**Background**

Plant builders need a pneumatic control valve for DN50 lines that carry water, steam or gases. It sets the flow on command from a control room. The controller sends a 4 to 20 mA signal, and plant air is the only power at the valve. If air or signal fails, the flow must stop.

**Goals**

- Pass a Kv of at least 35 m³/h when fully open.
- Control steadily down to 1/25 of full flow, each equal step of signal changing the flow by an equal percentage.
- Close by itself when the air fails, against 16 bar, leaking no more than 0.01 % of full flow.
- Hold its position when line pressure changes.
- Show its opening at the valve without electricity.
- Need no adjustment of its seals between yearly services.
- Let worn inner parts be changed while the valve stays in the pipe.

**Constraints**

- 254 mm face to face, with a gasket added at each end in the pipe. Flanges to EN 1092-1, DN50 PN16: 165 mm outside, four 18 mm holes on a 125 mm circle.
- Fluid from -20 to 200 °C; 16 bar cold, less when hot as the flange standard allows. Shell tested at 24 bar.
- Stands outdoors at -20 to 60 °C and is washed down.
- Plant air at 4 to 7 bar, which may carry water and dust.
- At most 550 mm above the pipe's centreline. The drive's head is at most 320 mm across; instruments may stand beside it.
- At most 40 kg, with points for a hoist.
- 2,000 a year.
- The maker is a valve works with machining, grinding, sheet metal, welding, painting, assembly and pressure testing. Its suppliers include foundries, forges, press shops, plastics and rubber moulders, spring makers, heat treaters, platers, and makers of instruments and standard fittings.

## Design

**What 16 bar asks of the closing force**

I start with the flow. At 1 bar drop water reaches 14.1 m/s, so with a discharge coefficient of 0.66 a Kv of 35 needs about 1,040 mm² of opening. A segmented ball in a 50 mm bore opens 1,960 mm² and would do its work in roughly the first half of its turn, through a crank whose play matters most near shut. I choose a globe valve instead: a plug that rises straight out of a seat, with the control curve cut on its nose.

The seat bore is 50 mm. A flat disc there is fully open after 12.5 mm of lift; I take 25 mm and a contoured nose, which spreads the control over the whole travel. At full lift the narrowest ring, between seat edge and nose, is about 1,180 mm², which gives a Kv near 40. At the foot of the curve the gap is 0.2 mm, or 31 mm². The ratio is 38 to 1 by area.

Flow comes from below, so the line lifts the plug with 1.6 MPa × 1,963 mm² = 3.1 kN. A pressure-balanced plug would cancel most of this, but it needs a second sliding seal in fluid at 200 °C, and that seal can leak past a shut valve. I keep the plain plug and pay with a stronger drive.

**Springs that close, air that opens**

Closing without air means stored force. A double-acting cylinder with an air tank could do it, but the tank and its trip valve can fail too. Springs are simpler. Six of them, of 6.5 mm wire and 52 mm outside, give 193 N/mm together. Preloaded by 23 mm they press with 4.4 kN, which leaves 1.3 kN on the 157 mm seat edge at 16 bar, or 8 N/mm before packing friction. At full lift they push with 193 × 48 = 9.3 kN. Each is then 63 mm long, against 52 solid, and its wire carries about 650 MPa before correction for curvature.

A sprung piston at 3.2 bar would need only 192 mm of bore for this, but its sliding seal sticks, and small corrections get lost. A rolling diaphragm has no such seal. Its plate is 196 mm across in a casing of 222 mm bore, so the mean diameter is 209 mm and the area 343 cm². Full lift takes 9.3 kN / 343 cm² = 270 kPa. At 320 kPa the air has 11.0 kN. The casing is 285 mm over its rim, inside the 320 allowed.

The seat is the lower stop. The upper stop is the plate's drawn wall, whose rim meets the rounded corner of the upper casing after 25 mm. At 400 kPa that contact takes 13.7 − 9.3 = 4.4 kN, which would otherwise bend the flat lid.

Feeding the diaphragm straight from a current-to-pressure converter is cheaper in parts, but a change of 3.1 kN on the plug would move it 3.1 / 0.193 = 16 mm. So I buy a positioner that measures the stem and vents the actuator when the signal is lost. A pin on the coupling swings its slotted lever, pivoted 65 mm from the stem axis, through 21.7° over the stroke. A bought filter regulator holds back water and dust and sets at least 3.2 bar, but less than 4.

**Parts that touch the fluid**

Body and bonnet are 304 in its casting grade, CF8, investment cast and solution annealed at the foundry. The S-shaped passage cannot be drawn out of a mould, so the body's wax pattern is moulded round a soluble core. A body welded from pipe would need seams round the seat bridge that nobody can reach to dress. The body has 2 mm of stock on its three flanges, and the thick bridge needs feeding. Seat bore and bonnet recess are cut in one set-up, because together they align plug and seat.

The seat ring is 316, screwed into the bridge on an M60x2 thread with sealant and centred by its 69.9 mm collar. It leaves through the 74 mm mouth, so it can be changed in the pipe. Its bevel is 48° and the plug's cone 45°, both ground, so they meet on the edge of the bore. The 316 plug runs in a hardened 420 bush, pressed into the bonnet and backed by a retaining ring, because two soft stainless faces would gall.

The stem seal is a bought set of PTFE V-rings. An adjustable gland would need retightening as the rings wear. Instead a 270 N spring under the set presses it with 270 / 227 mm² = 1.2 MPa, and the gland nut is screwed home on its collar.

The spiral-wound gasket sits in a recess and is squeezed from 3.2 to 2.4 mm when the flanges meet. At the 24 bar test the pressure inside the 86 mm recess pulls each of the four M12 studs with 3.5 kN. The gasket's squeeze pulls harder still; that force and the studs' torque have to be worked out before release.

**From bonnet to actuator**

The yoke is sand-cast ductile iron, parted on its middle plane, with 1.5° of draft and 3 mm of stock on foot and head. It is 182 mm high, which leaves room for the coupling's travel and puts the rubber over 320 mm above the pipe's centreline. The springs' 4.4 kN pulls on it through legs 70 mm from the axis, while its two foot bolts stand in front and behind. The foot ring therefore bends: 2.2 kN × 70 mm on a net 1,000 mm³ gives about 155 MPa.

The casings are drawn from 4 mm S355 sheet, pierced after drawing, with welded port bosses and seal housing, then painted. At 4 bar the air pulls each of the 12 rim bolts with about 1.5 kN. Two of the bolts are lifting eyes. The rim squeezes the 2.4 mm diaphragm to 2 mm, so it is its own gasket.

The coupling is two C45 halves, tapped as one block, parted, and plated with zinc-nickel. They clamp both stem threads, so the travel can be set at assembly. Pointer, scale, feedback bracket and lever are laser-cut stainless.

**Order of assembly**

1. Screw the stem into the plug, and lock it with a small TIG seam.
2. Fit seat ring, studs, gasket, trim and bonnet; tighten until the flanges meet.
3. Load packing spring, packing and gland nut.
4. Bolt the lower casing to the yoke, and lower in the stem with its plates and diaphragm.
5. Add springs and upper casing. Three of the rim's twelve bolts are M8x70, threaded to the head, and draw the rim down against the springs. They stay in, greased, and also release it in service. If a fitter undid the long ones first, the last short bolts would let go under 4.4 kN and throw the casing up, so a dab of red paint on the heads of the long ones must mark them to be undone last. Their length covers the whole way: 12 mm of grip, 23 of preload, 25 of lift in case the plug has stuck open, and 7 of nut make 67.
6. Bolt the yoke to the bonnet. With the plug seated, hold the actuator by air 25 mm below its upper stop, and clamp the coupling.
7. Fit pointer, scale, feedback bracket, positioner, regulator and tube; set zero and span.

**Check against the brief**

- Kv 35: about 40 by area; to be tested.
- 1/25 of full flow, equal percentage: 38 to 1 by area. I estimate the curve within −9 and +4 %; to be tested.
- Closing against 16 bar: 1.3 kN in hand before friction. Closing and the 0.01 % leak are to be tested.
- Holding position: the positioner corrects it; to be tested.
- Opening shown: met, with a tick every 2.5 mm, a tenth of the stroke.
- Seals without adjustment for a year: to be tested.
- Inner parts changed in the pipe: met, as the 69.9 mm seat ring and 56 mm plug pass the 74 mm mouth.
- Face to face and flanges: met, at 254 mm and the standard drilling.
- 16 bar, 24 bar test, -20 to 200 °C: the barrel sees 2.4 × 52 / 9 = 14 MPa, but the oval ducts see more. To be tested.
- Weather and washing: to be tested. The coupling is plated with zinc-nickel, but the casing nuts and weld bolts are only blackened and would probably rust first, so they must be painted after assembly.
- Plant air at 4 to 7 bar: missed. The pressure is enough with the regulator set to at least 3.2 bar, but less than 4. Water in the filter can freeze below 0 °C, and wet air is still to be tested. A dryer ahead of it, out of the frost, must bring the air's dew point at line pressure below -20 °C; its size and air use have to be worked out. There is no separate relief valve, so if the regulator sticks open, up to 7 bar can reach casings meant for 4, whose strength even there isn't shown yet and must be calculated. A relief valve after the regulator, able to pass its full flow at 7 bar, must keep them within 4; its size, and how far below 4 the regulator must then be set, have to be worked out.
- Height: met, 479 mm above the centreline. Head: met, 285 mm.
- Mass: estimated at 35 kg; to be weighed. Hoist points: two M8 eyes; 40 kg on one is 392 N / 36.6 mm² = 11 MPa straight up, but their rating for a slanted sling must come from the supplier.
- 2,000 a year: the processes suit it; cost is not worked out.

Some weak spots stay open. A site with only 2.5 bar of air cannot open the valve fully. An error of 2 mm in spring length changes the closing force by 9 %, or 0.4 of the 1.3 kN in hand, so the springs must be ordered with a tolerance on their force at 88 mm, not yet set. The yoke's foot holes leave 3.25 mm of wall outside them, and I estimate a peak of 205 MPa there, to be measured. Before release the iron's grade must be chosen to bear it, or the ring thickened. Each coupling half holds only 42 % of the valve stem's thread, because a gap must remain for the clamp screws to close. Together they shear over 0.84 × π × 10.5 × 14 / 2 = 194 mm², so 9.3 kN, from 4 bar under a stuck plug, gives 48 MPa.

I have not yet put the dryer, the relief valve, the red dabs on the long rim bolts, and the paint on the casing nuts and weld bolts into the model that follows. All of them hold up its release.

design.py (build123d, millimetres) builds the pieces and their assembly, and ends with product, the parts list, where each made piece names the folder of its shop programs. Its other words: bodies: what moves as one, the first standing still; joins: how the copies of a body hold; joints: a tree, each at 0 in the pose drawn; holds_by: the pair that keeps a setting, or hand, or load; stops: copies that meet at the end of a range; loops: pins that close a linkage; springs: their two ends; order: each copy with the way it comes from, and how far; show: about six seconds of the product at work; stands: false if it is held, hung or bolted down; mounted: what a wall, door or bench holds; along: threaded on before the wire is fixed; slings: cloth or cord fast to two bodies; bends: pressed aside as the other moves; yearly: how many are made in a year; spec: the ratings, loads, sizes and flows of such a product. Part 1 of 2:

FILE: design.py
"""DN50 PN16 globe control valve: air to open, springs to close, with positioner. Drawn shut."""
from functools import cache
from math import atan2, cos, degrees, radians, sin, sqrt, tan

from build123d import *


STROKE = 25
PIPE_D, PIPE_P = 13.16, 1.337  # G1/4 air ports; the fittings' R1/4 tapers, sealed with tape, are drawn parallel
CLEAR, TAP_HOLE = {5: 5.5, 6: 6.6, 8: 9, 10: 11, 12: 13.5}, {5: 4.2, 6: 5, 8: 6.8, 12: 10.2}  # drills for metric screws
VENT_D = 4

# Body, about the pipe axis; flanges to EN 1092-1 DN50 PN16, raised face
FACE_TO_FACE, FLANGE_D, FLANGE_T, RAISED_D, RAISED_H, BORE, BORE_DEPTH = 254, 165, 18, 102, 2, 50, 14
FLANGE_PCD, FLANGE_HOLE, HUB_D, HUB_L = 125, 18, 80, 9
BODY_TOP, TOP_D, TOP_T, BARREL_D, BARREL_FOOT, WEB_T = 88, 130, 24, 122, -5, 9
STUD_PCD, STUD_TAP, STUD_DRILL, STUD_IN, STUD_OUT = 106, 18, 22, 15, 30  # DIN 939 studs stop on their plain shank
MOUTH_D, RECESS_D, RECESS_DEPTH, GASKET_T = 74, 86, 6, 2.4
SEAT_LEVEL, SEAT_SPOT, SEAT_THREAD, SEAT_PITCH, BRIDGE_TAP, BRIDGE_BORE = 6, 70, 60, 2, 16, 22
BODY_STOCK = 2
ARROW, ARROW_Z, ARROW_H = [(-21, -1), (9, -1), (9, -3.5), (19, 0), (9, 3.5), (9, 1), (-21, 1)], 31, 1.2  # the way of the flow
# Oval sections of the ducts: x, bottom, top, half width
INLET = [(-118, -34, 34, 34), (-100, -37, 31, 34), (-80, -47, 17, 37), (-60, -56, 12, 41), (-40, -62, 14, 45), (-20, -65, 20, 47),
         (0, -64, 24, 47), (20, -57, 24, 43), (36, -44, 22, 32), (46, -24, 18, 17), (49.5, -2, 12, 5)]
OUTLET = [(20, 6, 60, 42), (42, 1, 62, 42), (64, -9, 59, 39), (82, -21, 49, 36), (100, -32, 37, 34), (118, -34, 34, 34)]
INLET_WAY = [(-120, -23, 23, 23), (-100, -28, 20, 25), (-80, -39, 8, 29), (-60, -48, -2, 32), (-40, -54, -6, 35), (-20, -57, -6, 36),
             (0, -56, -6, 36), (18, -49, -6, 32), (30, -38, -8, 21), (35, -26, -13, 8)]
OUTLET_WAY = [(20, 14, 50, 30), (42, 11, 53, 33), (64, 0, 50, 31), (82, -12, 40, 28), (100, -22, 28, 25), (120, -23, 23, 23)]
CHAMBER = [(0, -25), (26, -25), (26, 10), (52, 10, 8), (52, 50, 15), (35, 66, 10), (35, 95), (0, 95)]
WEBS = [[(-100, 27), (-96, 10), (-55, -5), (-55, 57)], [(15, -55), (15, 0), (75, 0), (97, -24)]]

# Seat ring and plug
SEAT_D, SEAT_H, SEAT_FOOT = SEAT_SPOT - 0.1, 8, 14  # the collar centres the ring in the body
LUG_BORE, LUG_TOP, LUG_GAP = 59, 13, 20  # four lugs for a cross key
SEAT_BEVEL, SEAT_ANGLE = 1.5, 48  # 3 degrees flatter than the plug's cone, so that they meet on the bore's edge
SEAT_COLLAR = [(SEAT_D / 2 - 0.5, LUG_TOP), (SEAT_D / 2, LUG_TOP - 0.5), (SEAT_D / 2, 0.5), (SEAT_D / 2 - 0.5, 0)]
SEAT_CONE = [(BORE / 2 + SEAT_BEVEL * tan(radians(SEAT_ANGLE)), SEAT_H), (BORE / 2, SEAT_H - SEAT_BEVEL)]
SEAT_LUGS = [(LUG_BORE / 2, LUG_TOP), (LUG_BORE / 2, SEAT_H)]
SHANK_D, PLUG_TOP, PLUG_HEAD, PLUG_SOCKET, PLUG_SINK, PLUG_TAP, PLUG_DRILL = 23.85, 66, 28, 14, 14, 32, 36
NOSE_L, NOSE_GAP = 17.5, 0.2
PLUG_NOSE = [(0, -NOSE_L), (22.3, -NOSE_L, 0.5), (23.6, -14.5, 20), (24.5, -7.5, 75)]
PLUG_CONE = [(BORE / 2 - NOSE_GAP, -NOSE_GAP), (PLUG_HEAD, PLUG_HEAD - BORE / 2)]
PLUG_SHANK = [(SHANK_D / 2 - 1, PLUG_TOP), (SHANK_D / 2, PLUG_TOP - 1), (SHANK_D / 2, 8, 3), (PLUG_HEAD - 1, 8), (PLUG_HEAD, 7)]
STEM_D, STEM_L, STEM_TANG, STEM_END = 13.95, 169, 15, 21
STEM_THREAD, STEM_PITCH, STEM_DRILL = 12, 1.25, 10.8  # at both ends; the packing passes clear over it

# Bonnet, from the underside of its flange
BONNET_T, NECK_D, NECK_TOP, PAD_D, PAD_TOP, SPIGOT_D, BONNET_H = 16, 56, 57, 100, 69, 60, 88
BOSS_D, BOSS_L, GUIDE_D, GUIDE_BORE, GUIDE_L, GUIDE_Z, ROOM_D, ROOM_TOP, BALANCE_Z = 48, 39, 32, 24, 20, -35, 26, 19, -12
CLIP_D, CLIP_W = 33.7, 1.3  # DIN 472 groove; its ring keeps the guide bush in when heat eases the fit
THROAT_D, BOX_D, BOX_FLOOR, GLAND_THREAD, GLAND_TAP = 14.5, 22, 23, 24, 17
STEP, SKIRT = RECESS_DEPTH - GASKET_T, RECESS_DEPTH + 2  # the flanges meet, and so set the gasket's squeeze
BONNET_FOOT = [(BOSS_D / 2 - 1, -BOSS_L), (BOSS_D / 2, 1 - BOSS_L), (BOSS_D / 2, -SKIRT), (MOUTH_D / 2 - 0.5, -SKIRT), (MOUTH_D / 2 - 0.5, -STEP),
               (RECESS_D / 2 - 0.05, -STEP), (RECESS_D / 2 - 0.05, 0), (TOP_D / 2 - 1, 0), (TOP_D / 2, 1), (TOP_D / 2, BONNET_T)]
BONNET_NECK = [(PAD_D / 2, NECK_TOP), (NECK_D / 2, NECK_TOP, 2.5), (NECK_D / 2, BONNET_T, 8), (TOP_D / 2, BONNET_T)]
BONNET_HEAD = [(SPIGOT_D / 2 - 1, BONNET_H), (SPIGOT_D / 2 - 0.05, BONNET_H - 1), (SPIGOT_D / 2 - 0.05, PAD_TOP), (PAD_D / 2 - 0.5, PAD_TOP),
               (PAD_D / 2, PAD_TOP - 0.5), (PAD_D / 2, NECK_TOP)]
GUIDE_SEAT = [(GUIDE_D / 2 + 0.5, -BOSS_L), (GUIDE_D / 2, 1 - BOSS_L), (GUIDE_D / 2, GUIDE_Z + GUIDE_L), (ROOM_D / 2, GUIDE_Z + GUIDE_L),
              (ROOM_D / 2, ROOM_TOP), (THROAT_D / 2, ROOM_TOP)]
PACKING_BOX = [(GLAND_THREAD / 2 - 0.75, BONNET_H), (GLAND_THREAD / 2 - 0.75, BONNET_H - GLAND_TAP - 2.5), (BOX_D / 2, BONNET_H - GLAND_TAP - 3.5),
               (BOX_D / 2, BOX_FLOOR), (THROAT_D / 2, BOX_FLOOR)]
PRESS = 0.06  # interference of the bushes
SPACER_T, ADAPTER_H, V_H, V_RISE, V_RINGS = 2, 6, 4, 2, 3
COIL_D, COIL_WIRE, COIL_TURNS, COIL_L, COIL_FREE = 21.5, 3, 3, 18, 25
GLAND_D, GLAND_NOSE, GLAND_SEAT, GLAND_HEX, GLAND_L, GLAND_AF = 27, 4, 19, 27, 37, 22  # screwed home on its collar; the spring takes up wear

# Yoke, from its foot
YOKE_W = 149
YOKE_H, LEG_T, YOKE_T, RING_D, RING_H, HEAD_D, HEAD_H, HEAD_BORE = 182, 9, 32, 96, 20, 74, 22, 40
LEG_X, LEG_HOLES, LEG_BOSS, FOOT_BOLTS, FOOT_HOLE, HEAD_BOLTS = 66.5, (48, 129), 10, 79, 10.5, 91
YOKE_STOCK, DRAFT, RELIEF_D, RELIEF_L = 3, 1.5, 16, 114

# Actuator
CASE_D, CASE_H, CASE_T, CASE_R, RIM_D, RIM_R, RIM_PCD, RIM_BOLTS = 230, 59, 4, 22, 285, 6, 262, 12
CASE_OUT = [(0, 0), (CASE_D / 2, 0, CASE_R), (CASE_D / 2, CASE_H - CASE_T, RIM_R), (RIM_D / 2, CASE_H - CASE_T)]
CASE_IN = [(0, CASE_T), (CASE_D / 2 - CASE_T, CASE_T, CASE_R - CASE_T), (CASE_D / 2 - CASE_T, CASE_H, RIM_R + CASE_T), (RIM_D / 2, CASE_H)]
PORT_Y, PORT_D, PORT_SPIGOT, PORT_H = -68, 44, 20, 8
RIM_GAP, RUBBER_T, PLY_T, FOLD_TOP, FOLD_R, PLATE_DROP = 2, 2.4, 0.5, 17, 5, 36  # the rim squeezes the rubber by a sixth
PLATE_D, PLATE_R, PLATE_HOLE = 196, 12, 14.4
LID_H, LID_R = PLATE_DROP + RIM_GAP / 2 + CASE_H - CASE_T, CASE_R - CASE_T  # from the plate's underside to the upper casing; its inner corner
PLATE_H = LID_H - STROKE - LID_R + sqrt(LID_R ** 2 - ((PLATE_D - CASE_D) / 2 + CASE_R) ** 2)  # at full lift its rim meets that stiff corner
DISC_D, DISC_T, DISC_HUB, DISC_BORE, DISC_SEAL = 60, 6, 26, 14.2, 17.2
PLATE_OUT = [(0, 0), (PLATE_D / 2, 0, PLATE_R), (PLATE_D / 2, PLATE_H)]
PLATE_IN = [(0, CASE_T), (PLATE_D / 2 - CASE_T, CASE_T, PLATE_R - CASE_T), (PLATE_D / 2 - CASE_T, PLATE_H)]
SPRINGS, SPRING_PCD, SPRING_D, SPRING_WIRE, SPRING_COILS, PRELOAD = 6, 120, 52, 6.5, 6, 23  # 4.4 to 9.3 kN, 130 to 270 kPa
LOCATOR_D, LOCATOR_T = 150, 6
HOUSING_D, HOUSING_T, HOUSING_L, BUSH_D, BUSH_BORE = 54, 6, 24, 30, 20
BUSH_L, BUSH_LIP, BUSH_LIP_D, GROOVE_D, GROOVE_W, GROOVES = HOUSING_T + HOUSING_L, 2, 34, 24.1, 3.3, (-9, -21)
BUSH_SEAL, BUSH_SEAL_Z, SEAL_W = 26.8, -15, 2.7  # grooves of the still O-rings, cord 2
ROD_D, ROD_THREAD, ROD_FOOT = 19.9, 16, 30
TANG_THREAD, TANG_L, TANG_PLAIN = 14, 34, 12
CAP_D, CAP_T, CAP_NECK, CAP_FOOT, CAP_BORE, CAP_VENT = 30, 8, 12, 10, 6, 7

# Coupling, about its middle, and what it carries
BLOCK_W, BLOCK_TOP, EAR_W, EAR_H, EAR_Z, SPLIT, FRONT_T, EAR_T, BACK_T = 36, 14, 67, 20, -4, 1.5, 24, 14, 16
BLOCK_FOOT, FRONT_FOOT, ROD_TIP, STEM_TIP = -20, -9, 0, -6
CLAMP_X, CLAMP_BORE, CLAMP_SINK, SCREW_X = 25.5, 11, 6, 11.5
SCREW_TAP, SCREW_DRILL, ROD_TAP, ROD_DRILL = 8, 10.5, 17.5, 20
COUPLING = [(side * x, z, r) for side in (1, -1) for x, z, r in [
    (BLOCK_W / 2, BLOCK_FOOT, 1), (BLOCK_W / 2, EAR_Z - EAR_H / 2, 4.5), (EAR_W / 2, EAR_Z - EAR_H / 2, 2),
    (EAR_W / 2, EAR_Z + EAR_H / 2, 2), (BLOCK_W / 2, EAR_Z + EAR_H / 2, 4.5), (BLOCK_W / 2, BLOCK_TOP, 1)][::side]]
SHEET_T, CHANNEL_W, CHANNEL_DEEP, CHANNEL_TOP, CHANNEL_FOOT = 2, 44, 11, 14, -31
PIN_DROP, FEED_D, FEED_L, FEED_TANG, FEED_AF, FEED_HEX = 22, 6, 60, 10.5, 10, 3
POINTER_TOP, SCALE_EDGE, TICK_STEP = 21, 18, 2.5
POINTER_TIP = SCALE_EDGE - LEG_X + 0.8  # a needle that runs along the scale's edge
PIVOT_X, PIVOT_RISE, LEVER_Y, LEVER_T, LEVER_W, LEVER_L, LEVER_SLOT, SHAFT_AF, SHAFT_END = -65, 16, -34, 2, 16, 118, (22, 107), 4.5, 8.5
WIRE_D, WIRE_R, WIRE_OFF, WIRE_HOLES, WIRE_KNEE, WIRE_END = 1.2, 2, 3, ((100, 5.5), (113, -4.5)), 88, 52
WIRE_FREE = 25  # degrees that the knee is bent further than it sits: 2.5 N on the pin
BRACKET_T, UNIT_BOLTS = 5, ((-104, 35), (-104, 85))  # x, and height over the yoke's foot
TUBE_D, TUBE_WALL, TUBE_R, TUBE_X, ELBOW_H, ELBOW_SOCKET = 6, 1, 12, -119, 14, 16

# Bought units; the positioner about the middle of its back
UNIT_X, UNIT_Y, UNIT_Z, UNIT_W, UNIT_H, UNIT_BASE, UNIT_DEEP = -117.5, -44, 319, 126, 118, 60, 96
OUT_PORT, SUPPLY, TERMINAL, GAUGE_AT, SPARE_AT = (45, 31), (-11, 30), (-102, 27), (2, -54, -83), (-40, -51, -82)
COVER_SCREWS, PLUG_AT, BULGE_Z, BULGE_H, REGULATOR_W, DRAIN_Z = (114, 106), (-71, -56, -24), 30, 14, 44, -72
NAMEPLATE, RATING_PLATE, RATING_AT = (62, 44), (70, 28), (-3, -16, UNIT_H / 2)
SUPPLY_BOSS, SUPPLY_LEG = 14, 17  # the regulator stands behind the case, where it can be screwed on

# Heights in the product
AXIS_Z = FLANGE_D / 2
SEAT_Z = AXIS_Z + SEAT_LEVEL
PLUG_Z = SEAT_Z + SEAT_H - SEAT_BEVEL
STEM_Z = PLUG_Z + PLUG_TOP - PLUG_SINK
BONNET_Z = AXIS_Z + BODY_TOP
PACKING_Z = BONNET_Z + BOX_FLOOR + COIL_L + SPACER_T
PACKING_TOP = PACKING_Z + 2 * ADAPTER_H + V_RINGS * V_H
YOKE_Z = BONNET_Z + PAD_TOP
CASE_Z = YOKE_Z + YOKE_H
RIM_Z = CASE_Z + CASE_H + RIM_GAP / 2
TOP_Z = 2 * RIM_Z - CASE_Z
PLATE_Z = RIM_Z - PLATE_DROP
SHOULDER_Z = PLATE_Z - RIM_GAP - DISC_T
COUPLING_Z = STEM_Z + STEM_L - STEM_TIP
PIN_Z = COUPLING_Z - PIN_DROP
PIVOT_Z = PIN_Z + PIVOT_RISE
SPRING_L = LID_H - CASE_T
ROD_L = SHOULDER_Z - COUPLING_Z - ROD_TIP
LEVER_DIP = degrees(atan2(PIVOT_RISE, -PIVOT_X))
LEVER_SWING = LEVER_DIP + degrees(atan2(STROKE - PIVOT_RISE, -PIVOT_X))
TUBE_PATH = [(-ELBOW_SOCKET, PORT_Y, CASE_Z - ELBOW_H), (TUBE_X, PORT_Y, CASE_Z - ELBOW_H), (TUBE_X, UNIT_Y + ELBOW_H, CASE_Z - ELBOW_H),
             (TUBE_X, UNIT_Y + ELBOW_H, UNIT_Z + OUT_PORT[1]), (UNIT_X + OUT_PORT[0] - ELBOW_SOCKET, UNIT_Y + ELBOW_H, UNIT_Z + OUT_PORT[1])]
UP = (Align.CENTER, Align.CENTER, Align.MIN)


def outline(points):
    """A polygon; a third number rounds that corner."""
    with BuildSketch() as shape:
        Polygon(*[p[:2] for p in points], align=None)
        for x, y, r in [p for p in points if len(p) == 3]:
            fillet(shape.vertices().sort_by_distance((x, y, 0))[0], r)
    return shape.sketch


def turned(profile):
    """A profile of (radius, z), revolved about z."""
    with BuildPart() as part:
        with BuildSketch(Plane.XZ):
            add(outline(profile))
        revolve(axis=Axis.Z)
    return part.part


def rod(d, z0, z1):
    return turned([(0, z0), (d / 2, z0), (d / 2, z1), (0, z1)])


def tapped(d, drill, tap, depth):
    """A blind tapped hole, down from z = 0, with the drill's point."""
    return turned([(0, 0), (d / 2, 0), (d / 2, -tap), (drill / 2, -tap), (drill / 2, -depth), (0, -depth - drill / 2 * tan(radians(20)))])


def threaded(d, pitch, tip, shoulder):
    """Profile of a male thread, from its chamfered tip to the relief at its shoulder."""
    way, root, relief = (1 if shoulder > tip else -1), d / 2 - 0.75 * pitch, round(2 * pitch, 1)
    return [(root, tip), (d / 2, tip + way * 0.75 * pitch), (d / 2, shoulder - way * relief), (root, shoulder - way * relief), (root, shoulder)]


def hexagon(af, z0, z1):
    """A hexagon with chamfered corners."""
    with BuildPart() as part:
        with BuildSketch(Plane.XY.offset(z0)):
            RegularPolygon(af / 2, 6, major_radius=False)
        extrude(amount=z1 - z0)
        add(turned([(0, z0), (0.49 * af, z0), (0.59 * af, z0 + 0.06 * af), (0.59 * af, z1 - 0.06 * af), (0.49 * af, z1), (0, z1)]), mode=Mode.INTERSECT)
    return part.part


def ring(pcd, count, start=0):
    return [(pcd / 2 * cos(radians(a)), pcd / 2 * sin(radians(a))) for a in [start + 360 * k / count for k in range(count)]]


def duct(rows):
    with BuildPart() as part:
        for x, bottom, top, half in rows:
            with BuildSketch(Plane.YZ.offset(x)), Locations((0, (bottom + top) / 2)):
                Ellipse(half, (top - bottom) / 2)
        loft()
    return part.part


def web(points):
    with BuildPart() as part:
        with BuildSketch(Plane.XZ):
            add(outline(points))
        extrude(amount=WEB_T / 2, both=True)
        fillet(part.edges().sort_by(SortBy.LENGTH)[-2:], 3)
    return part.part


# ---- Valve

@cache
def body_casting():
    """The outside of the body as cast, with stock on the flanges."""
    back, face, under, top = FACE_TO_FACE / 2 - RAISED_H - FLANGE_T, FACE_TO_FACE / 2 + BODY_STOCK, BODY_TOP - TOP_T, BODY_TOP + BODY_STOCK
    rim = FLANGE_D / 2 + BODY_STOCK
    flange = turned([(0, back - HUB_L), (28, back - HUB_L), (HUB_D / 2, back, 3), (rim, back), (rim, face), (0, face)])
    with BuildPart() as part:
        add(turned([(0, BARREL_FOOT), (BARREL_D / 2, BARREL_FOOT, 10), (BARREL_D / 2, top), (0, top)]), rotation=(0, 0, 180))
        for limb, blend in [(duct(INLET), 5), (duct(OUTLET), 5), *[(web(w), 3) for w in WEBS], *[(flange.rotate(Axis.Y, a), 4) for a in (90, -90)]]:
            before = part.part
            add(limb)
            fillet(new_edges(before, limb, combined=part.part), blend)
        add(turned([(0, under - 6), (BARREL_D / 2 - 0.5, under - 6), (BARREL_D / 2 + 1, under, 2), (TOP_D / 2, under + 1), (TOP_D / 2, top), (0, top)]))
        with BuildPart():
            with BuildSketch(Plane.XZ), Locations((0, ARROW_Z)):
                Polygon(*ARROW, align=None)
            extrude(amount=BARREL_D)
            add(rod(BARREL_D + 2 * ARROW_H, 0, top), mode=Mode.INTERSECT)
    return part.part


@cache
def body_core():
    """The S-shaped passage, with its three ends."""
    with BuildPart() as part:
        add(turned(CHAMBER))
        add(duct(INLET_WAY))
        add(duct(OUTLET_WAY))
        for side in (90, -90):
            add(rod(BORE - 3, FACE_TO_FACE / 2 - 11, FACE_TO_FACE / 2 + 8), rotation=(0, side, 0))
    return part.part


FACE = FACE_TO_FACE / 2
FLANGE_CUT = [(RAISED_D / 2, FACE), (RAISED_D / 2 + RAISED_H, FACE - RAISED_H), (FLANGE_D / 2 - 1, FACE - RAISED_H), (FLANGE_D / 2, FACE - RAISED_H - 1),
              (FLANGE_D / 2, FACE - RAISED_H - FLANGE_T - 1)]
PORT_CUT = [(BORE / 2 + 0.5, FACE), (BORE / 2, FACE - 0.5), (BORE / 2, FACE - BORE_DEPTH), (BORE / 2 - 4, FACE - BORE_DEPTH - 4)]
SEAT_CUT = [(RECESS_D / 2 + 0.5, BODY_TOP), (RECESS_D / 2, BODY_TOP - 0.5), (RECESS_D / 2, BODY_TOP - RECESS_DEPTH), (MOUTH_D / 2, BODY_TOP - RECESS_DEPTH),
            (MOUTH_D / 2, 55), (SEAT_SPOT / 2, 50), (SEAT_SPOT / 2, SEAT_LEVEL), (SEAT_THREAD / 2 - SEAT_PITCH / 2, SEAT_LEVEL),
            (SEAT_THREAD / 2 - SEAT_PITCH / 2, SEAT_LEVEL - BRIDGE_BORE), (25, SEAT_LEVEL - BRIDGE_BORE)]

def make_body():
    with BuildPart() as part:
        add(body_casting())
        add(body_core(), mode=Mode.SUBTRACT)
        end = turned([*PORT_CUT[::-1], *FLANGE_CUT, (FLANGE_D, FLANGE_CUT[-1][1]), (FLANGE_D, FACE + 9), (0, FACE + 9), (0, PORT_CUT[-1][1])])
        for side in (90, -90):
            add(end, rotation=(0, side, 0), mode=Mode.SUBTRACT)
            with Locations(Rot(0, side, 0) * Pos(0, 0, FACE)), Locations(*ring(FLANGE_PCD, 4, 45)):
                Hole(FLANGE_HOLE / 2, RAISED_H + FLANGE_T + 1)
        add(turned([*SEAT_CUT, (0, SEAT_CUT[-1][1]), (0, BODY_TOP + 9), (TOP_D / 2 + 5, BODY_TOP + 9), (TOP_D / 2 + 5, BODY_TOP)]), mode=Mode.SUBTRACT)
        add(rod(SEAT_THREAD, SEAT_LEVEL - BRIDGE_TAP, SEAT_LEVEL), mode=Mode.SUBTRACT)
        with Locations((0, 0, BODY_TOP)), Locations(*ring(STUD_PCD, 4, 45)):
            add(tapped(12, TAP_HOLE[12], STUD_TAP, STUD_DRILL), mode=Mode.SUBTRACT)
    return part.part


def make_seat_ring():
    with BuildPart() as part:
        add(turned([*SEAT_COLLAR[::-1], *SEAT_LUGS, *SEAT_CONE, (BORE / 2, -SEAT_FOOT), *threaded(SEAT_THREAD, SEAT_PITCH, -SEAT_FOOT, 0)]))
        with Locations((0, 0, SEAT_H)), PolarLocations(0, 2, angular_range=180):
            Box(2 * SEAT_D, LUG_GAP, LUG_TOP, align=UP, mode=Mode.SUBTRACT)
    return part.part

def make_plug():
    with BuildPart() as part:
        add(turned([*PLUG_NOSE, *PLUG_CONE, *PLUG_SHANK[::-1], (0, PLUG_TOP)]))
        with Locations((0, 0, PLUG_TOP)):
            add(tapped(STEM_THREAD, STEM_DRILL, PLUG_TAP, PLUG_DRILL), mode=Mode.SUBTRACT)
            Hole(PLUG_SOCKET / 2, PLUG_SINK)  # centres the stem, and keeps the thread away from the seam
    return part.part


STEM_FOOT = threaded(STEM_THREAD, STEM_PITCH, -STEM_TANG, 0)
STEM_HEAD = [*threaded(STEM_THREAD, STEM_PITCH, STEM_L, STEM_L - STEM_END), (STEM_THREAD / 2, STEM_L - STEM_END), (STEM_D / 2, STEM_L - STEM_END - 3)]


def make_valve_stem():
    return turned([(0, -STEM_TANG), *STEM_FOOT, (STEM_D / 2, 0), *STEM_HEAD[::-1], (0, STEM_L)])


def make_bonnet():
    with BuildPart() as part:
        add(turned([*BONNET_FOOT, *BONNET_NECK[-2::-1], *BONNET_HEAD[-2::-1], *PACKING_BOX, *GUIDE_SEAT[::-1]]))
        add(rod(GLAND_THREAD, BONNET_H - GLAND_TAP, BONNET_H), mode=Mode.SUBTRACT)
        add(rod(CLIP_D, GUIDE_Z - CLIP_W, GUIDE_Z), mode=Mode.SUBTRACT)
        with Locations((0, 0, BONNET_T)), Locations(*ring(STUD_PCD, 4, 45)):
            Hole(CLEAR[12] / 2, BONNET_T)
        with Locations((0, 0, PAD_TOP)), Locations(*ring(FOOT_BOLTS, 2, 90)):
            Hole(CLEAR[10] / 2, PAD_TOP - NECK_TOP)
        add(rod(VENT_D, 0, 25).moved(Pos(0, 0, BALANCE_Z) * Rot(0, 90, 0)), mode=Mode.SUBTRACT)  # drains the room over the plug's shank
    return part.part


def make_guide_bush():
    out, bore = (GUIDE_D + PRESS) / 2, GUIDE_BORE / 2
    return turned([(bore, 0), (out, 0), (out, GUIDE_L - 1.5), (out - 0.6, GUIDE_L), (bore + 0.6, GUIDE_L), (bore, GUIDE_L - 0.6)])


def make_washer(bore, d, t):
    with BuildPart() as part:
        Cylinder(d / 2, t, align=UP)
        Hole(bore / 2)
    return part.part


def make_gasket():
    # Drawn as the flanges squeeze it, from 3.2
    return make_washer(MOUTH_D, RECESS_D - 1, GASKET_T)


def make_packing_spacer():
    return make_washer(THROAT_D + 0.5, BOX_D - 0.5, SPACER_T)


def make_packing_spring():
    # A coil in its fitted room, with closed and ground ends
    return make_washer(COIL_D - 2 * COIL_WIRE, COIL_D, COIL_L)


def make_packing(height, under, over):
    # Lips toward the pressure; drawn touching stem and box, before the spring spreads them
    bore, out = STEM_D / 2, BOX_D / 2
    return turned([(bore, 0), ((bore + out) / 2, under), (out, 0), (out, height), ((bore + out) / 2, height + over), (bore, height)])


GLAND_SCREW = threaded(GLAND_THREAD, 1.5, GLAND_NOSE, GLAND_SEAT)
GLAND_SHANK = [(GLAND_SCREW[0][0] - 0.5, 0), (GLAND_SCREW[0][0], 0.5), *GLAND_SCREW, (GLAND_D / 2, GLAND_SEAT), (GLAND_D / 2, GLAND_HEX - 1)]
GLAND_HEAD = [(GLAND_AF / 2 - 0.3, GLAND_L), (GLAND_AF / 2 + 2, GLAND_L - 1.3), (GLAND_AF / 2 + 2, GLAND_HEX - 0.5), GLAND_SHANK[-1]]


def make_gland_nut():
    with BuildPart() as part:
        add(turned([(THROAT_D / 2, 0), *GLAND_SHANK, *GLAND_HEAD[-2::-1], (THROAT_D / 2, GLAND_L)]))
        with BuildSketch(Plane.XY.offset(GLAND_HEX)):
            Circle(GLAND_THREAD)
            RegularPolygon(GLAND_AF / 2, 6, major_radius=False, mode=Mode.SUBTRACT)
        extrude(amount=GLAND_L, mode=Mode.SUBTRACT)
    return part.part


# ---- Actuator

@cache
def yoke_casting():
    """The yoke as cast, parted on its middle plane, with stock on foot and head."""
    out, inner, top, under = YOKE_W / 2, YOKE_W / 2 - LEG_T, YOKE_H + YOKE_STOCK, YOKE_H - HEAD_H - YOKE_STOCK
    with BuildPart() as part:
        with BuildSketch(Plane.XZ):
            add(outline([(-out, 2, 11), (out, 2, 11), (out, top, 15), (-out, top, 15)]))
        extrude(amount=YOKE_T / 2, both=True, taper=DRAFT)
        with BuildSketch(Plane.XZ) as window:
            add(outline([(-inner, 17, 13), (inner, 17, 13), (inner, under, 7), (-inner, under, 7)]))
            with Locations(*[(x, z) for x in (-LEG_X, LEG_X) for z in LEG_HOLES]):
                Circle(LEG_BOSS, mode=Mode.SUBTRACT)
            fillet([v for v in window.vertices() if min(abs(v.Y - z) for z in LEG_HOLES) < LEG_BOSS], 4)
        extrude(amount=YOKE_T / 2, both=True, taper=-DRAFT, mode=Mode.SUBTRACT)
        for d, z0, z1 in ((RING_D, -YOKE_STOCK, RING_H + YOKE_STOCK), (HEAD_D, under - 0.5, top + 0.5)):
            lean = d * tan(radians(DRAFT))
            with BuildPart():
                with BuildSketch(Plane.YZ):
                    Polygon((0, z0), (d, z0 + lean), (d, z1 - lean), (0, z1), (-d, z1 - lean), (-d, z0 + lean), align=None)
                extrude(amount=d, both=True)
                add(rod(d, z0 - 1, z1 + 1), mode=Mode.INTERSECT)
        fillet([e for e in part.edges().filter_by(Axis.Z) if abs(e.center().X) < RING_D / 2 and abs(abs(e.center().Y) - YOKE_T / 2) < 0.01], 3)
    return part.part


def make_yoke():
    with BuildPart() as part:
        add(yoke_casting())
        Box(200, 200, YOKE_H, align=UP, mode=Mode.INTERSECT)
        with BuildSketch(Plane.XZ):  # seats of the bolt heads and nuts
            with Locations((0, RING_H + RELIEF_D / 2)):
                SlotCenterToCenter(RING_D, RELIEF_D)
            with Locations((0, YOKE_H - HEAD_H - RELIEF_D / 2)):
                SlotCenterToCenter(RELIEF_L, RELIEF_D)
        extrude(amount=RING_D, both=True, mode=Mode.SUBTRACT)
        add(rod(SPIGOT_D, 0, RING_H), mode=Mode.SUBTRACT)
        add(rod(HEAD_BORE, YOKE_H - HEAD_H, YOKE_H), mode=Mode.SUBTRACT)
        with Locations(*ring(FOOT_BOLTS, 2, 90)):
            add(rod(FOOT_HOLE, 0, RING_H), mode=Mode.SUBTRACT)
        with Locations(*ring(HEAD_BOLTS, 2)):
            add(rod(CLEAR[12], YOKE_H - HEAD_H, YOKE_H), mode=Mode.SUBTRACT)
        with Locations(Plane.XZ), Locations(*[(x, z) for x in (-LEG_X, LEG_X) for z in LEG_HOLES]):
            Hole(4)
    return part.part


RIM_HOLES = [(CLEAR[8], x, y) for x, y in ring(RIM_PCD, RIM_BOLTS)]
LOWER_HOLES = [(HEAD_BORE + 0.3, 0, 0), (PORT_SPIGOT + 0.3, 0, PORT_Y), *[(12.3, x, y) for x, y in ring(HEAD_BOLTS, 2)], *RIM_HOLES]
UPPER_HOLES = [(PORT_SPIGOT + 0.3, 0, 0), *RIM_HOLES]


def pierced(profile, holes):
    with BuildPart() as part:
        add(turned(profile))
        for d, x, y in holes:
            with Locations((x, y)):
                Hole(d / 2)
    return part.part


def make_lower_casing():
    return pierced(CASE_OUT + CASE_IN[::-1], LOWER_HOLES)


def make_upper_casing():
    return pierced(CASE_OUT + CASE_IN[::-1], UPPER_HOLES)


def make_diaphragm_plate():
    return pierced(PLATE_OUT + PLATE_IN[::-1], [(PLATE_HOLE, 0, 0)])


DISC_TOP = DISC_T + RIM_GAP
DISC = [(DISC_HUB / 2, DISC_TOP), (DISC_HUB / 2, DISC_T), (DISC_D / 2 - 1, DISC_T), (DISC_D / 2, DISC_T - 1), (DISC_D / 2, 0)]
DISC_POCKET = [(DISC_SEAL / 2, DISC_TOP), (DISC_SEAL / 2, DISC_TOP - SEAL_W), (DISC_BORE / 2, DISC_TOP - SEAL_W)]


def make_lower_plate():
    """Its hub sets the squeeze of the diaphragm, and holds the O-ring that seals the stem's tang."""
    return turned([*DISC, (DISC_BORE / 2, 0), *DISC_POCKET[::-1]])


SPRING_SIDE, PLY_SIDE, AIR_SIDE = RUBBER_T / 2, RUBBER_T / 2 - PLY_T, -RUBBER_T / 2
DIAPHRAGM_HOLES = [(DISC_HUB + 0.5, 0, 0), *RIM_HOLES]


def diaphragm_side(off):
    """A face of the diaphragm, so far above its middle, from the axis outward."""
    h = RUBBER_T / 2
    inner, outer, floor = PLATE_D / 2 + h - off, CASE_D / 2 - CASE_T - h + off, off - PLATE_DROP - RIM_GAP / 2
    return [(0, floor), (inner, floor, PLATE_R + h - off), (inner, FOLD_TOP + off, FOLD_R + off), (outer, FOLD_TOP + off, FOLD_R + off),
            (outer, off, RIM_R + CASE_T + h - off), (RIM_D / 2, off)]


def make_diaphragm_ply():
    """Nylon fabric on the spring side: it carries the pressure and holds the bolt holes."""
    return pierced(diaphragm_side(SPRING_SIDE) + diaphragm_side(PLY_SIDE)[::-1], DIAPHRAGM_HOLES)


def make_diaphragm():
    return pierced(diaphragm_side(PLY_SIDE) + diaphragm_side(AIR_SIDE)[::-1], DIAPHRAGM_HOLES)


def make_spring():
    # A coil in its fitted room, with closed and ground ends
    return make_washer(SPRING_D - 2 * SPRING_WIRE, SPRING_D, SPRING_L)


def make_spring_locator():
    """Clamped on the diaphragm plate. The springs stand in its pockets and bear on the flat of the upper casing, which so fits any way round."""
    with BuildPart() as part:
        with BuildSketch() as star:
            Circle(LOCATOR_D / 2)
            with Locations(*ring(SPRING_PCD, SPRINGS)):
                Circle(SPRING_D / 2 + 0.6, mode=Mode.SUBTRACT)
            fillet([v for v in star.vertices() if Vector(v).length > LOCATOR_D / 2 - 0.1], 2)
            Circle(PLATE_HOLE / 2, mode=Mode.SUBTRACT)
        extrude(amount=LOCATOR_T)
    return part.part


PORT_BOSS = [(PORT_SPIGOT / 2 - 0.3, -CASE_T), (PORT_SPIGOT / 2, 0.3 - CASE_T), (PORT_SPIGOT / 2, 0), (PORT_D / 2, 0), (PORT_D / 2, PORT_H)]


def make_port_boss():
    return turned([(PIPE_D / 2, -CASE_T), *PORT_BOSS, (PIPE_D / 2, PORT_H)])


HOUSING = [(HEAD_BORE / 2 - 1, -HOUSING_L), (HEAD_BORE / 2 - 0.05, 1 - HOUSING_L), (HEAD_BORE / 2 - 0.05, 0), (HOUSING_D / 2, 0), (HOUSING_D / 2, HOUSING_T)]


HOUSING_MOUTH = [(BUSH_D / 2 + 0.7, HOUSING_T), (BUSH_D / 2, HOUSING_T - 2)]


def make_seal_housing():
    return turned([(BUSH_D / 2, -HOUSING_L), *HOUSING, *HOUSING_MOUTH])


BUSH = [(BUSH_D / 2 - 0.5, -BUSH_L), ((BUSH_D + PRESS) / 2, 1.5 - BUSH_L), ((BUSH_D + PRESS) / 2, 0), (BUSH_LIP_D / 2, 0), (BUSH_LIP_D / 2, BUSH_LIP)]


def make_stem_bush():
    with BuildPart() as part:
        add(turned([(BUSH_BORE / 2, -BUSH_L), *BUSH, (BUSH_BORE / 2, BUSH_LIP)]))
        with Locations(*[(0, 0, z) for z in GROOVES]):
            Cylinder(GROOVE_D / 2, GROOVE_W, mode=Mode.SUBTRACT)
        with Locations((0, 0, BUSH_SEAL_Z - SEAL_W / 2)):
            add(make_washer(BUSH_SEAL, BUSH_LIP_D, SEAL_W), mode=Mode.SUBTRACT)
    return part.part


ROD_LOWER = [*threaded(ROD_THREAD, 1.5, -ROD_L, ROD_FOOT - ROD_L), (ROD_D / 2 - 1, ROD_FOOT - ROD_L), (ROD_D / 2, ROD_FOOT + 3 - ROD_L)]
ROD_UPPER = [*threaded(TANG_THREAD, 1.5, TANG_L, 0)[:2], (TANG_THREAD / 2, 0), (ROD_D / 2, 0)]


def make_actuator_stem():
    return turned([(0, -ROD_L), *ROD_LOWER, *ROD_UPPER[::-1], (0, TANG_L)])


CAP = [*threaded(PIPE_D, PIPE_P, -CAP_FOOT, 0), (PORT_SPIGOT / 2, 0), (PORT_SPIGOT / 2, CAP_NECK), (CAP_D / 2 - 0.5, CAP_NECK), (CAP_D / 2, CAP_NECK + 0.5),
       (CAP_D / 2, CAP_NECK + CAP_T)]


def make_vent_cap():
    with BuildPart() as part:
        add(turned([(0, -CAP_FOOT), *CAP, (0, CAP_NECK + CAP_T)]))
        add(rod(CAP_BORE, -CAP_FOOT, CAP_NECK - 2), mode=Mode.SUBTRACT)
        with Locations(Pos(0, 0, CAP_VENT) * Rot(90, 0, 0)):
            Hole(VENT_D / 2)
    return part.part


# ---- Coupling and feedback

def coupling_half(side, thickness):
    """Half a nut on each stem: M16x1.5 above, M12x1.25 below. Both halves are tapped as one block, parted, and kept as a pair."""
    with BuildPart() as part:
        with BuildSketch(Plane.XZ.offset(-side * SPLIT)):
            add(outline(COUPLING))
        extrude(amount=-side * (thickness - SPLIT))
        add(rod(STEM_THREAD, BLOCK_FOOT, 0), mode=Mode.SUBTRACT)
        with Locations((0, 0, BLOCK_TOP)):
            add(tapped(ROD_THREAD, ROD_THREAD - 1.5, ROD_TAP, ROD_DRILL), mode=Mode.SUBTRACT)
        with Locations(*[Pos(x, side * thickness, 0) * Rot(-side * 90, 0, 0) for x in (-SCREW_X, SCREW_X)]):
            add(tapped(5, TAP_HOLE[5], SCREW_TAP, SCREW_DRILL), mode=Mode.SUBTRACT)
    return part.part


def make_front_coupling():
    with BuildPart() as part:
        add(coupling_half(-1, FRONT_T))
        with BuildSketch(Plane.XZ.offset(EAR_T)):
            Rectangle(2 * EAR_W, EAR_W)
            with Locations((0, FRONT_FOOT)):
                Rectangle(BLOCK_W, EAR_W, align=(Align.CENTER, Align.MIN), mode=Mode.SUBTRACT)
        extrude(amount=FRONT_T, mode=Mode.SUBTRACT)
        with Locations(Plane.XZ.offset(EAR_T)), Locations((-CLAMP_X, EAR_Z), (CLAMP_X, EAR_Z)):
            CounterBoreHole(CLEAR[6] / 2, CLAMP_BORE / 2, CLAMP_SINK)
    return part.part


def make_back_coupling():
    with BuildPart() as part:
        add(coupling_half(1, BACK_T))
        with Locations(Plane.XZ), Locations((-CLAMP_X, EAR_Z), (CLAMP_X, EAR_Z)):
            Hole(3)
    return part.part


def channel_holes():
    with BuildSketch() as holes:
        with Locations((-SCREW_X, 0), (SCREW_X, 0)):
            SlotOverall(23, CLEAR[5], rotation=90)
        with Locations((0, -PIN_DROP)):
            Circle(FEED_D / 2 + 0.2)
    return holes.sketch

def make_feedback_bracket():
    """A channel that lies on the coupling; its web's inside is y = 0."""
    out, inner, tip = CHANNEL_W / 2, CHANNEL_W / 2 - SHEET_T, CHANNEL_DEEP - SHEET_T
    with BuildPart() as part:
        with BuildSketch(Plane.XY.offset(CHANNEL_FOOT)):
            add(outline([(-out, tip), (-out, -SHEET_T, 2 * SHEET_T), (out, -SHEET_T, 2 * SHEET_T), (out, tip),
                         (inner, tip), (inner, 0, SHEET_T), (-inner, 0, SHEET_T), (-inner, tip)]))
        extrude(amount=CHANNEL_TOP - CHANNEL_FOOT)
        with BuildSketch(Plane.XZ):
            add(channel_holes())
        extrude(amount=SHEET_T, mode=Mode.SUBTRACT)
    return part.part


FEED_SCREW = threaded(FEED_D, 1, -FEED_TANG, 0)
FEED_SHANK = [(FEED_D / 2 - 0.5, FEED_L), (FEED_D / 2, FEED_L - 0.5), (FEED_D / 2, FEED_HEX)]


def make_feedback_pin():
    with BuildPart() as part:
        add(turned([(0, -FEED_TANG), *FEED_SCREW, *FEED_SHANK[::-1], (0, FEED_L)]))
        with BuildSketch():
            RegularPolygon(FEED_AF / 2, 6, major_radius=False)
        extrude(amount=FEED_HEX)
    return part.part


def plate(points, holes, t):
    with BuildPart() as part:
        with BuildSketch():
            add(outline(points))
            for d, x, y in holes:
                with Locations((x, y)):
                    Circle(d / 2, mode=Mode.SUBTRACT)
        extrude(amount=t)
    return part.part


def make_pointer():
    needle = [(POINTER_TIP, POINTER_TOP), (POINTER_TIP, POINTER_TOP - 1), (-29.5, POINTER_TOP - 2.5, 1)]
    return plate([(-19, -9, 1), (26, -9, 1), (26, POINTER_TOP, 1), *needle, (-19, 8, 1)], [(CLEAR[5], x, 0) for x in (-SCREW_X, SCREW_X)], SHEET_T)


SCALE_ZERO = COUPLING_Z + POINTER_TOP - YOKE_Z
TICKS = [(SCALE_ZERO + k * TICK_STEP, 4 if k % 2 else 7) for k in range(round(STROKE / TICK_STEP) + 1)]  # height, length


def scale_blank():
    """Behind the left leg, read from the back"""
    low, high = LEG_HOLES[0] - 11, LEG_HOLES[1] + 11
    with BuildPart() as part:
        with BuildSketch():
            add(outline([(8, low, 2), (8, high, 2), (-SCALE_EDGE, high, 2), (-SCALE_EDGE, SCALE_ZERO - 5, 2), (-9, SCALE_ZERO - 15, 2), (-9, low, 2)]))
            with Locations(*[(0, z) for z in LEG_HOLES]):  # to set its zero
                SlotOverall(14, 8.5, rotation=90, mode=Mode.SUBTRACT)
        extrude(amount=SHEET_T)
    return part.part


def make_scale():
    with BuildPart() as part:
        add(scale_blank())
        with BuildSketch(Plane.XY.offset(SHEET_T)):
            for z, length in TICKS:
                with Locations((0.5 - SCALE_EDGE + length / 2, z)):
                    Rectangle(length, 0.2)
        extrude(amount=-0.3, mode=Mode.SUBTRACT)
    return part.part


def make_positioner_bracket():
    """The notch lets a spanner reach the tube's nut from behind"""
    return plate([(-54, 24, 2), (-54, 146, 2), (-83, 146, 2), (-97, 134, 2), (-97, 127, 2), (-86, 127, 4), (-86, 96, 4), (-116, 96, 2), (-116, 24, 2)],
                 [(CLEAR[8], -LEG_X, z) for z in LEG_HOLES] + [(CLEAR[8], x, z) for x, z in UNIT_BOLTS], BRACKET_T)

def shaft_flats(play):
    with BuildSketch() as flats:
        Circle(3 + play)
        Rectangle(8, SHAFT_AF + 2 * play, mode=Mode.INTERSECT)
    return flats.sketch


def make_lever():
    half = LEVER_W / 2
    with BuildPart() as part:
        add(plate([(-half, -half, 7), (LEVER_L, -half, 2), (LEVER_L, half, 2), (-half, half, 7)], [(WIRE_D + 0.5, *at) for at in WIRE_HOLES], LEVER_T))
        with BuildSketch():
            add(shaft_flats(0.15))
            with Locations((sum(LEVER_SLOT) / 2, 0)):
                SlotOverall(LEVER_SLOT[1] - LEVER_SLOT[0], FEED_D + 0.35)
        extrude(amount=LEVER_T, mode=Mode.SUBTRACT)
    return part.part


def bent(path, radius, d, bore=0):
    with BuildPart() as part:
        with BuildLine() as line:
            FilletPolyline(*path, radius=radius)
        with BuildSketch(Plane(path[0], z_dir=Vector(path[1]) - Vector(path[0]))):
            Circle(d / 2)
            if bore:
                Circle(bore / 2, mode=Mode.SUBTRACT)
        sweep(path=line.wire())
    return part.part


ON_PIN, WIRE_FRONT, WIRE_BACK = (FEED_D + WIRE_D) / 2, LEVER_T / 2 + WIRE_OFF, LEVER_T / 2 - WIRE_OFF
WIRE_PATH = [(*WIRE_HOLES[0], WIRE_BACK - 1), (*WIRE_HOLES[0], WIRE_FRONT), (*WIRE_HOLES[1], WIRE_FRONT), (*WIRE_HOLES[1], WIRE_BACK),
             (WIRE_KNEE, ON_PIN, WIRE_BACK), (WIRE_END, ON_PIN, WIRE_BACK)]


def make_lever_spring():
    """Threaded through the lever; its tail keeps the pin on one flank of the slot."""
    return bent(WIRE_PATH, WIRE_R, WIRE_D)


def make_air_tube():
    return bent(TUBE_PATH, TUBE_R, TUBE_D, TUBE_D - 2 * TUBE_WALL)


# ---- Bought units

def along_x(d, x0, x1, y, z):
    return rod(d, x0, x1).moved(Pos(0, y, z) * Rot(0, 90, 0))


def along_y(d, y0, y1, x, z):
    return rod(d, y0, y1).moved(Pos(x, 0, z) * Rot(-90, 0, 0))


def make_positioner():
    # Case with terminal box, port blocks and mounting posts; its inside is left solid
    left, foot, (tx, tz) = -UNIT_W / 2, -UNIT_H / 2, TERMINAL
    with BuildPart() as part:
        with BuildSketch(Plane.XZ):
            RectangleRounded(UNIT_W, UNIT_H, 8)
        extrude(amount=UNIT_BASE)
        chamfer(part.faces().sort_by(Axis.Y)[0].edges(), 0.8)
        with BuildSketch(Plane.XZ.offset(-PLUG_AT[1])):  # supply block and the neck of the terminal box
            add(outline([(left + 9, foot + 1), (left - 9, foot + 1, 2), (left - 9, -40), (left - 17, -40, 2), (left - 17, tz - 30), (tx, tz - 30),
                         (tx, tz + 28), (left + 9, tz + 28)]))
        extrude(amount=-15.5)
        for x, y, z in (GAUGE_AT, SPARE_AT):
            with BuildSketch(Plane.XZ.offset(-y)), Locations((x, z)):
                add(outline([(-10.5, -12, 2), (10.5, -12, 2), (10.5, 4), (15, 12), (15, 25), (-15, 25), (-15, 12), (-10.5, 4)]))
            extrude(amount=-35)
        with Locations(Pos(tx, -40, tz) * Rot(90, 0, 0)):  # terminal box and its screw cap
            add(turned([(0, 0), (32, 0, 3), (32, 29), (30, 29), (30, 30), (32, 30), (32, 37, 3), (25, 37), (23.5, 44, 1), (20.5, 44, 1), (19.5, 40), (0, 40)]))
            with PolarLocations(25, 6, 18), Locations((0, 0, 36)):
                add(turned([(0, 0), (4, 0), (3.2, 7.5, 1.5), (0, 7.5)]))
        add(along_x(27, tx - 44, tx, -55, tz))  # conduit entries, G1/2
        add(along_x(21, tx - 44, tx - 33, -55, tz), mode=Mode.SUBTRACT)
        with Locations((tx - 11, -55, tz)):
            add(rod(27, -48, 0))
            add(rod(21, -48, -36), mode=Mode.SUBTRACT)
        for z in (20, -29):  # blank port bosses
            add(along_x(26, 0, 7 - left, -18, z))
        for x, z in UNIT_BOLTS:
            post, x, z = -UNIT_Y - YOKE_T / 2 - BRACKET_T, x - UNIT_X, z + YOKE_Z - UNIT_Z
            add(along_y(18, 0, post, x, z))
            add(along_y(8, post - 18, post, x, z), mode=Mode.SUBTRACT)
        add(along_y(10, -25, 0, PIVOT_X - UNIT_X, PIVOT_Z - UNIT_Z), mode=Mode.SUBTRACT)
        add(along_y(PIPE_D, -12, 0, *OUT_PORT), mode=Mode.SUBTRACT)
        add(along_x(20, left - SUPPLY_BOSS, left, *SUPPLY))
        add(along_x(PIPE_D, left - SUPPLY_BOSS, left - SUPPLY_BOSS + 12, *SUPPLY), mode=Mode.SUBTRACT)
        add(along_y(9.73, GAUGE_AT[1], GAUGE_AT[1] + 11, *GAUGE_AT[::2]), mode=Mode.SUBTRACT)  # G1/8
    return part.part


def make_positioner_cover():
    top, foot = UNIT_H / 2, -UNIT_H / 2
    with BuildPart() as part:
        with BuildSketch(Plane.YZ):
            Polygon((-UNIT_BASE, top), (-UNIT_BASE, foot), (-UNIT_DEEP, foot), (-UNIT_DEEP, 21), (6 - UNIT_DEEP, top - 7), (15 - UNIT_DEEP, top), align=None)
        extrude(amount=UNIT_W / 2, both=True)
        fillet([e for e in part.edges() if abs(e.center().X) > 1 and e.center().Y < 14 - UNIT_DEEP and abs(e.center().Z) < top - 0.1], 5)
        with BuildSketch(Plane.XZ):
            RectangleRounded(UNIT_W, UNIT_H, 8)
        extrude(amount=2 * UNIT_DEEP, mode=Mode.INTERSECT)
        with BuildSketch(Plane.XZ.offset(UNIT_BASE + 12)), GridLocations(COVER_SCREWS[0] + 8, COVER_SCREWS[1] + 8, 2, 2):
            RectangleRounded(24, 24, 8)
        extrude(amount=UNIT_DEEP, mode=Mode.SUBTRACT)
        for deep, w, h in ((UNIT_DEEP, 70, 2 * BULGE_Z), (UNIT_DEEP + BULGE_H, 66, 50)):  # the bulge over the pilot valve
            with BuildSketch(Plane.XZ.offset(deep)), Locations((0, foot + BULGE_Z)):
                RectangleRounded(w, h, 2)
        loft()
    return part.part


def make_nameplate(w, h):
    with BuildPart() as part:
        Box(w, h, 0.6, align=UP)
    return part.part


def make_unit_screw(d, h):
    # Only the head of a bought unit's screw or plug
    with BuildPart() as part:
        add(turned([(0, 0), (d / 2, 0), (d / 2, h, h / 2), (0, h)]))
        with BuildSketch(Plane.XY.offset(h)):
            RegularPolygon(d / 4, 6)
        extrude(amount=-0.6 * h, mode=Mode.SUBTRACT)
    return part.part


def make_positioner_shaft():
    """z = 0 is the lever's back; the M6 end has two flats."""
    with BuildPart() as part:
        add(rod(9.95, LEVER_T, LEVER_Y - UNIT_Y + 24.9))
        with BuildSketch(Plane.XY.offset(-SHAFT_END)):
            add(shaft_flats(0))
        extrude(amount=SHAFT_END + LEVER_T)
    return part.part


def make_regulator():
    """Filter regulator about its ports: bowl, body, spring case and knob."""
    half = REGULATOR_W / 2
    with BuildPart() as part:
        add(turned([(0, DRAIN_Z), (5.2, DRAIN_Z), (5.8, -58), (half - 1, -58, 5), (half - 0.5, -15), (half - 0.5, 23), (21, 23), (17.5, 69, 5), (6, 69), (6, 73), (0, 73)]))
        add(along_y(22, -half, half, 0, 0))
        for z in (14, 18.5):
            with BuildSketch(Plane.XY.offset(z)):
                RectangleRounded(52, 52, 6)
            extrude(amount=4 if z < 15 else 4.5)
        with BuildSketch(Plane.XZ):
            add(outline([(-25, 23), (25, 23), (24.5, 50, 1), (-24.5, 50, 1)]))
        extrude(amount=3, both=True)
        with BuildPart():
            add(turned([(0, 73), (20.5, 73, 1), (20.5, 83, 2), (0, 85)]))
            with Locations(*ring(45, 10)):
                add(rod(9, 72, 86), mode=Mode.SUBTRACT)
        for y in (-half, half - 11):
            add(along_y(PIPE_D, y, y + 11, 0, 0), mode=Mode.SUBTRACT)
    return part.part


def make_drain():
    return turned([(0, 0), (3, 0), (3, -2.5), (5, -2.5), (5, -7, 1.5), (0, -7)])


def make_supply_elbow():
    with BuildPart() as part:
        Box(15, 15, 15)
        add([along_x(PIPE_D, 0, SUPPLY_LEG + 9, 0, 0), along_y(PIPE_D, 0, SUPPLY_LEG + 9, 0, 0)])
        add([along_x(7, -3, SUPPLY_LEG + 9, 0, 0), along_y(7, 0, SUPPLY_LEG + 9, 0, 0)], mode=Mode.SUBTRACT)
    return part.part


def make_elbow():
    with BuildPart() as part:
        add(turned([(0, -9), (PIPE_D / 2, -9), (PIPE_D / 2, 0), (8.5, 0), (8.5, 2.5), (7, 2.5), (7, ELBOW_H + 7, 2), (0, ELBOW_H + 7)]))
        with Locations(Pos(0, 0, ELBOW_H) * Rot(0, 90, 0)):
            add(turned([(0, 0), (6.5, 0), (6.5, 14), (4.5, 15), (4.5, 30), (0, 30)]))
            add(hexagon(11, 19, 28))
            add(turned([(0, 0), (2, 0), (2, ELBOW_SOCKET), (TUBE_D / 2, ELBOW_SOCKET), (TUBE_D / 2, 30), (0, 30)]), mode=Mode.SUBTRACT)
        add(rod(6, -9, ELBOW_H + 3), mode=Mode.SUBTRACT)
    return part.part


def make_gauge():
    with BuildPart() as part:
        add(turned([(0, -9), (4.865, -9), (4.865, 6), (20, 6, 2), (20, 27.5, 1), (17.5, 27.5), (17.5, 26.5), (18, 26.5), (18, 25), (17.5, 25),
                    (17.5, 22.6), (18, 22.6), (18, 22), (1, 22), (1, 24), (0, 24)]))
        add(hexagon(14, 0, 6))
    return part.part


def make_dial():
    with BuildPart() as part:
        add(make_washer(2, 36, 0.6))
        with Locations((0, 0, 0.6)), PolarLocations(15, 25, -45, 270, endpoint=True):
            Box(3, 0.4, 0.4, mode=Mode.SUBTRACT)
    return part.part


def make_needle():
    with BuildPart() as part:
        with BuildSketch():
            Polygon((-9, -1.4), (15, -0.3), (15, 0.3), (-9, 1.4), align=None)
            Circle(2.4)
            Circle(1, mode=Mode.SUBTRACT)
        extrude(amount=1)
    return part.part


# ---- Standard parts: across flats, head height, nut height

HEX = {6: (10, 4, 5.2), 8: (13, 5.3, 6.8), 10: (16, 6.4, 8.4), 12: (18, 7.5, 10.8), 14: (21, 8.8, 12.8), 16: (24, 10, 8)}


def shank(d, length):
    return turned([(0, 0), (d / 2, 0), (d / 2, 0.6 - length), (d / 2 - 0.6, -length), (0, -length)])


def make_bolt(d, length):
    with BuildPart() as part:
        add([hexagon(HEX[d][0], 0, HEX[d][1]), shank(d, length)])
    return part.part


def make_nut(d):
    with BuildPart() as part:
        add(hexagon(HEX[d][0], 0, HEX[d][2]))
        Hole(d / 2)
    return part.part


def make_nylon_nut():
    with BuildPart() as part:
        add([make_nut(6), turned([(3, 5.2), (4.7, 5.2), (4.7, 7, 1), (3, 7)])])
    return part.part


def make_clamp_screw():
    with BuildPart() as part:
        add([rod(10, 0, 6), shank(6, 20)])
        add(hexagon(5, 2.7, 7), mode=Mode.SUBTRACT)
    return part.part


def make_pan_screw():
    with BuildPart() as part:
        add([turned([(0, 0), (4.75, 0), (4.75, 3.7, 2.1), (0, 3.7)]), shank(5, 8)])
        with Locations((0, 0, 3.7)), PolarLocations(0, 2, angular_range=180):
            Box(4.9, 1, 4, mode=Mode.SUBTRACT)
    return part.part
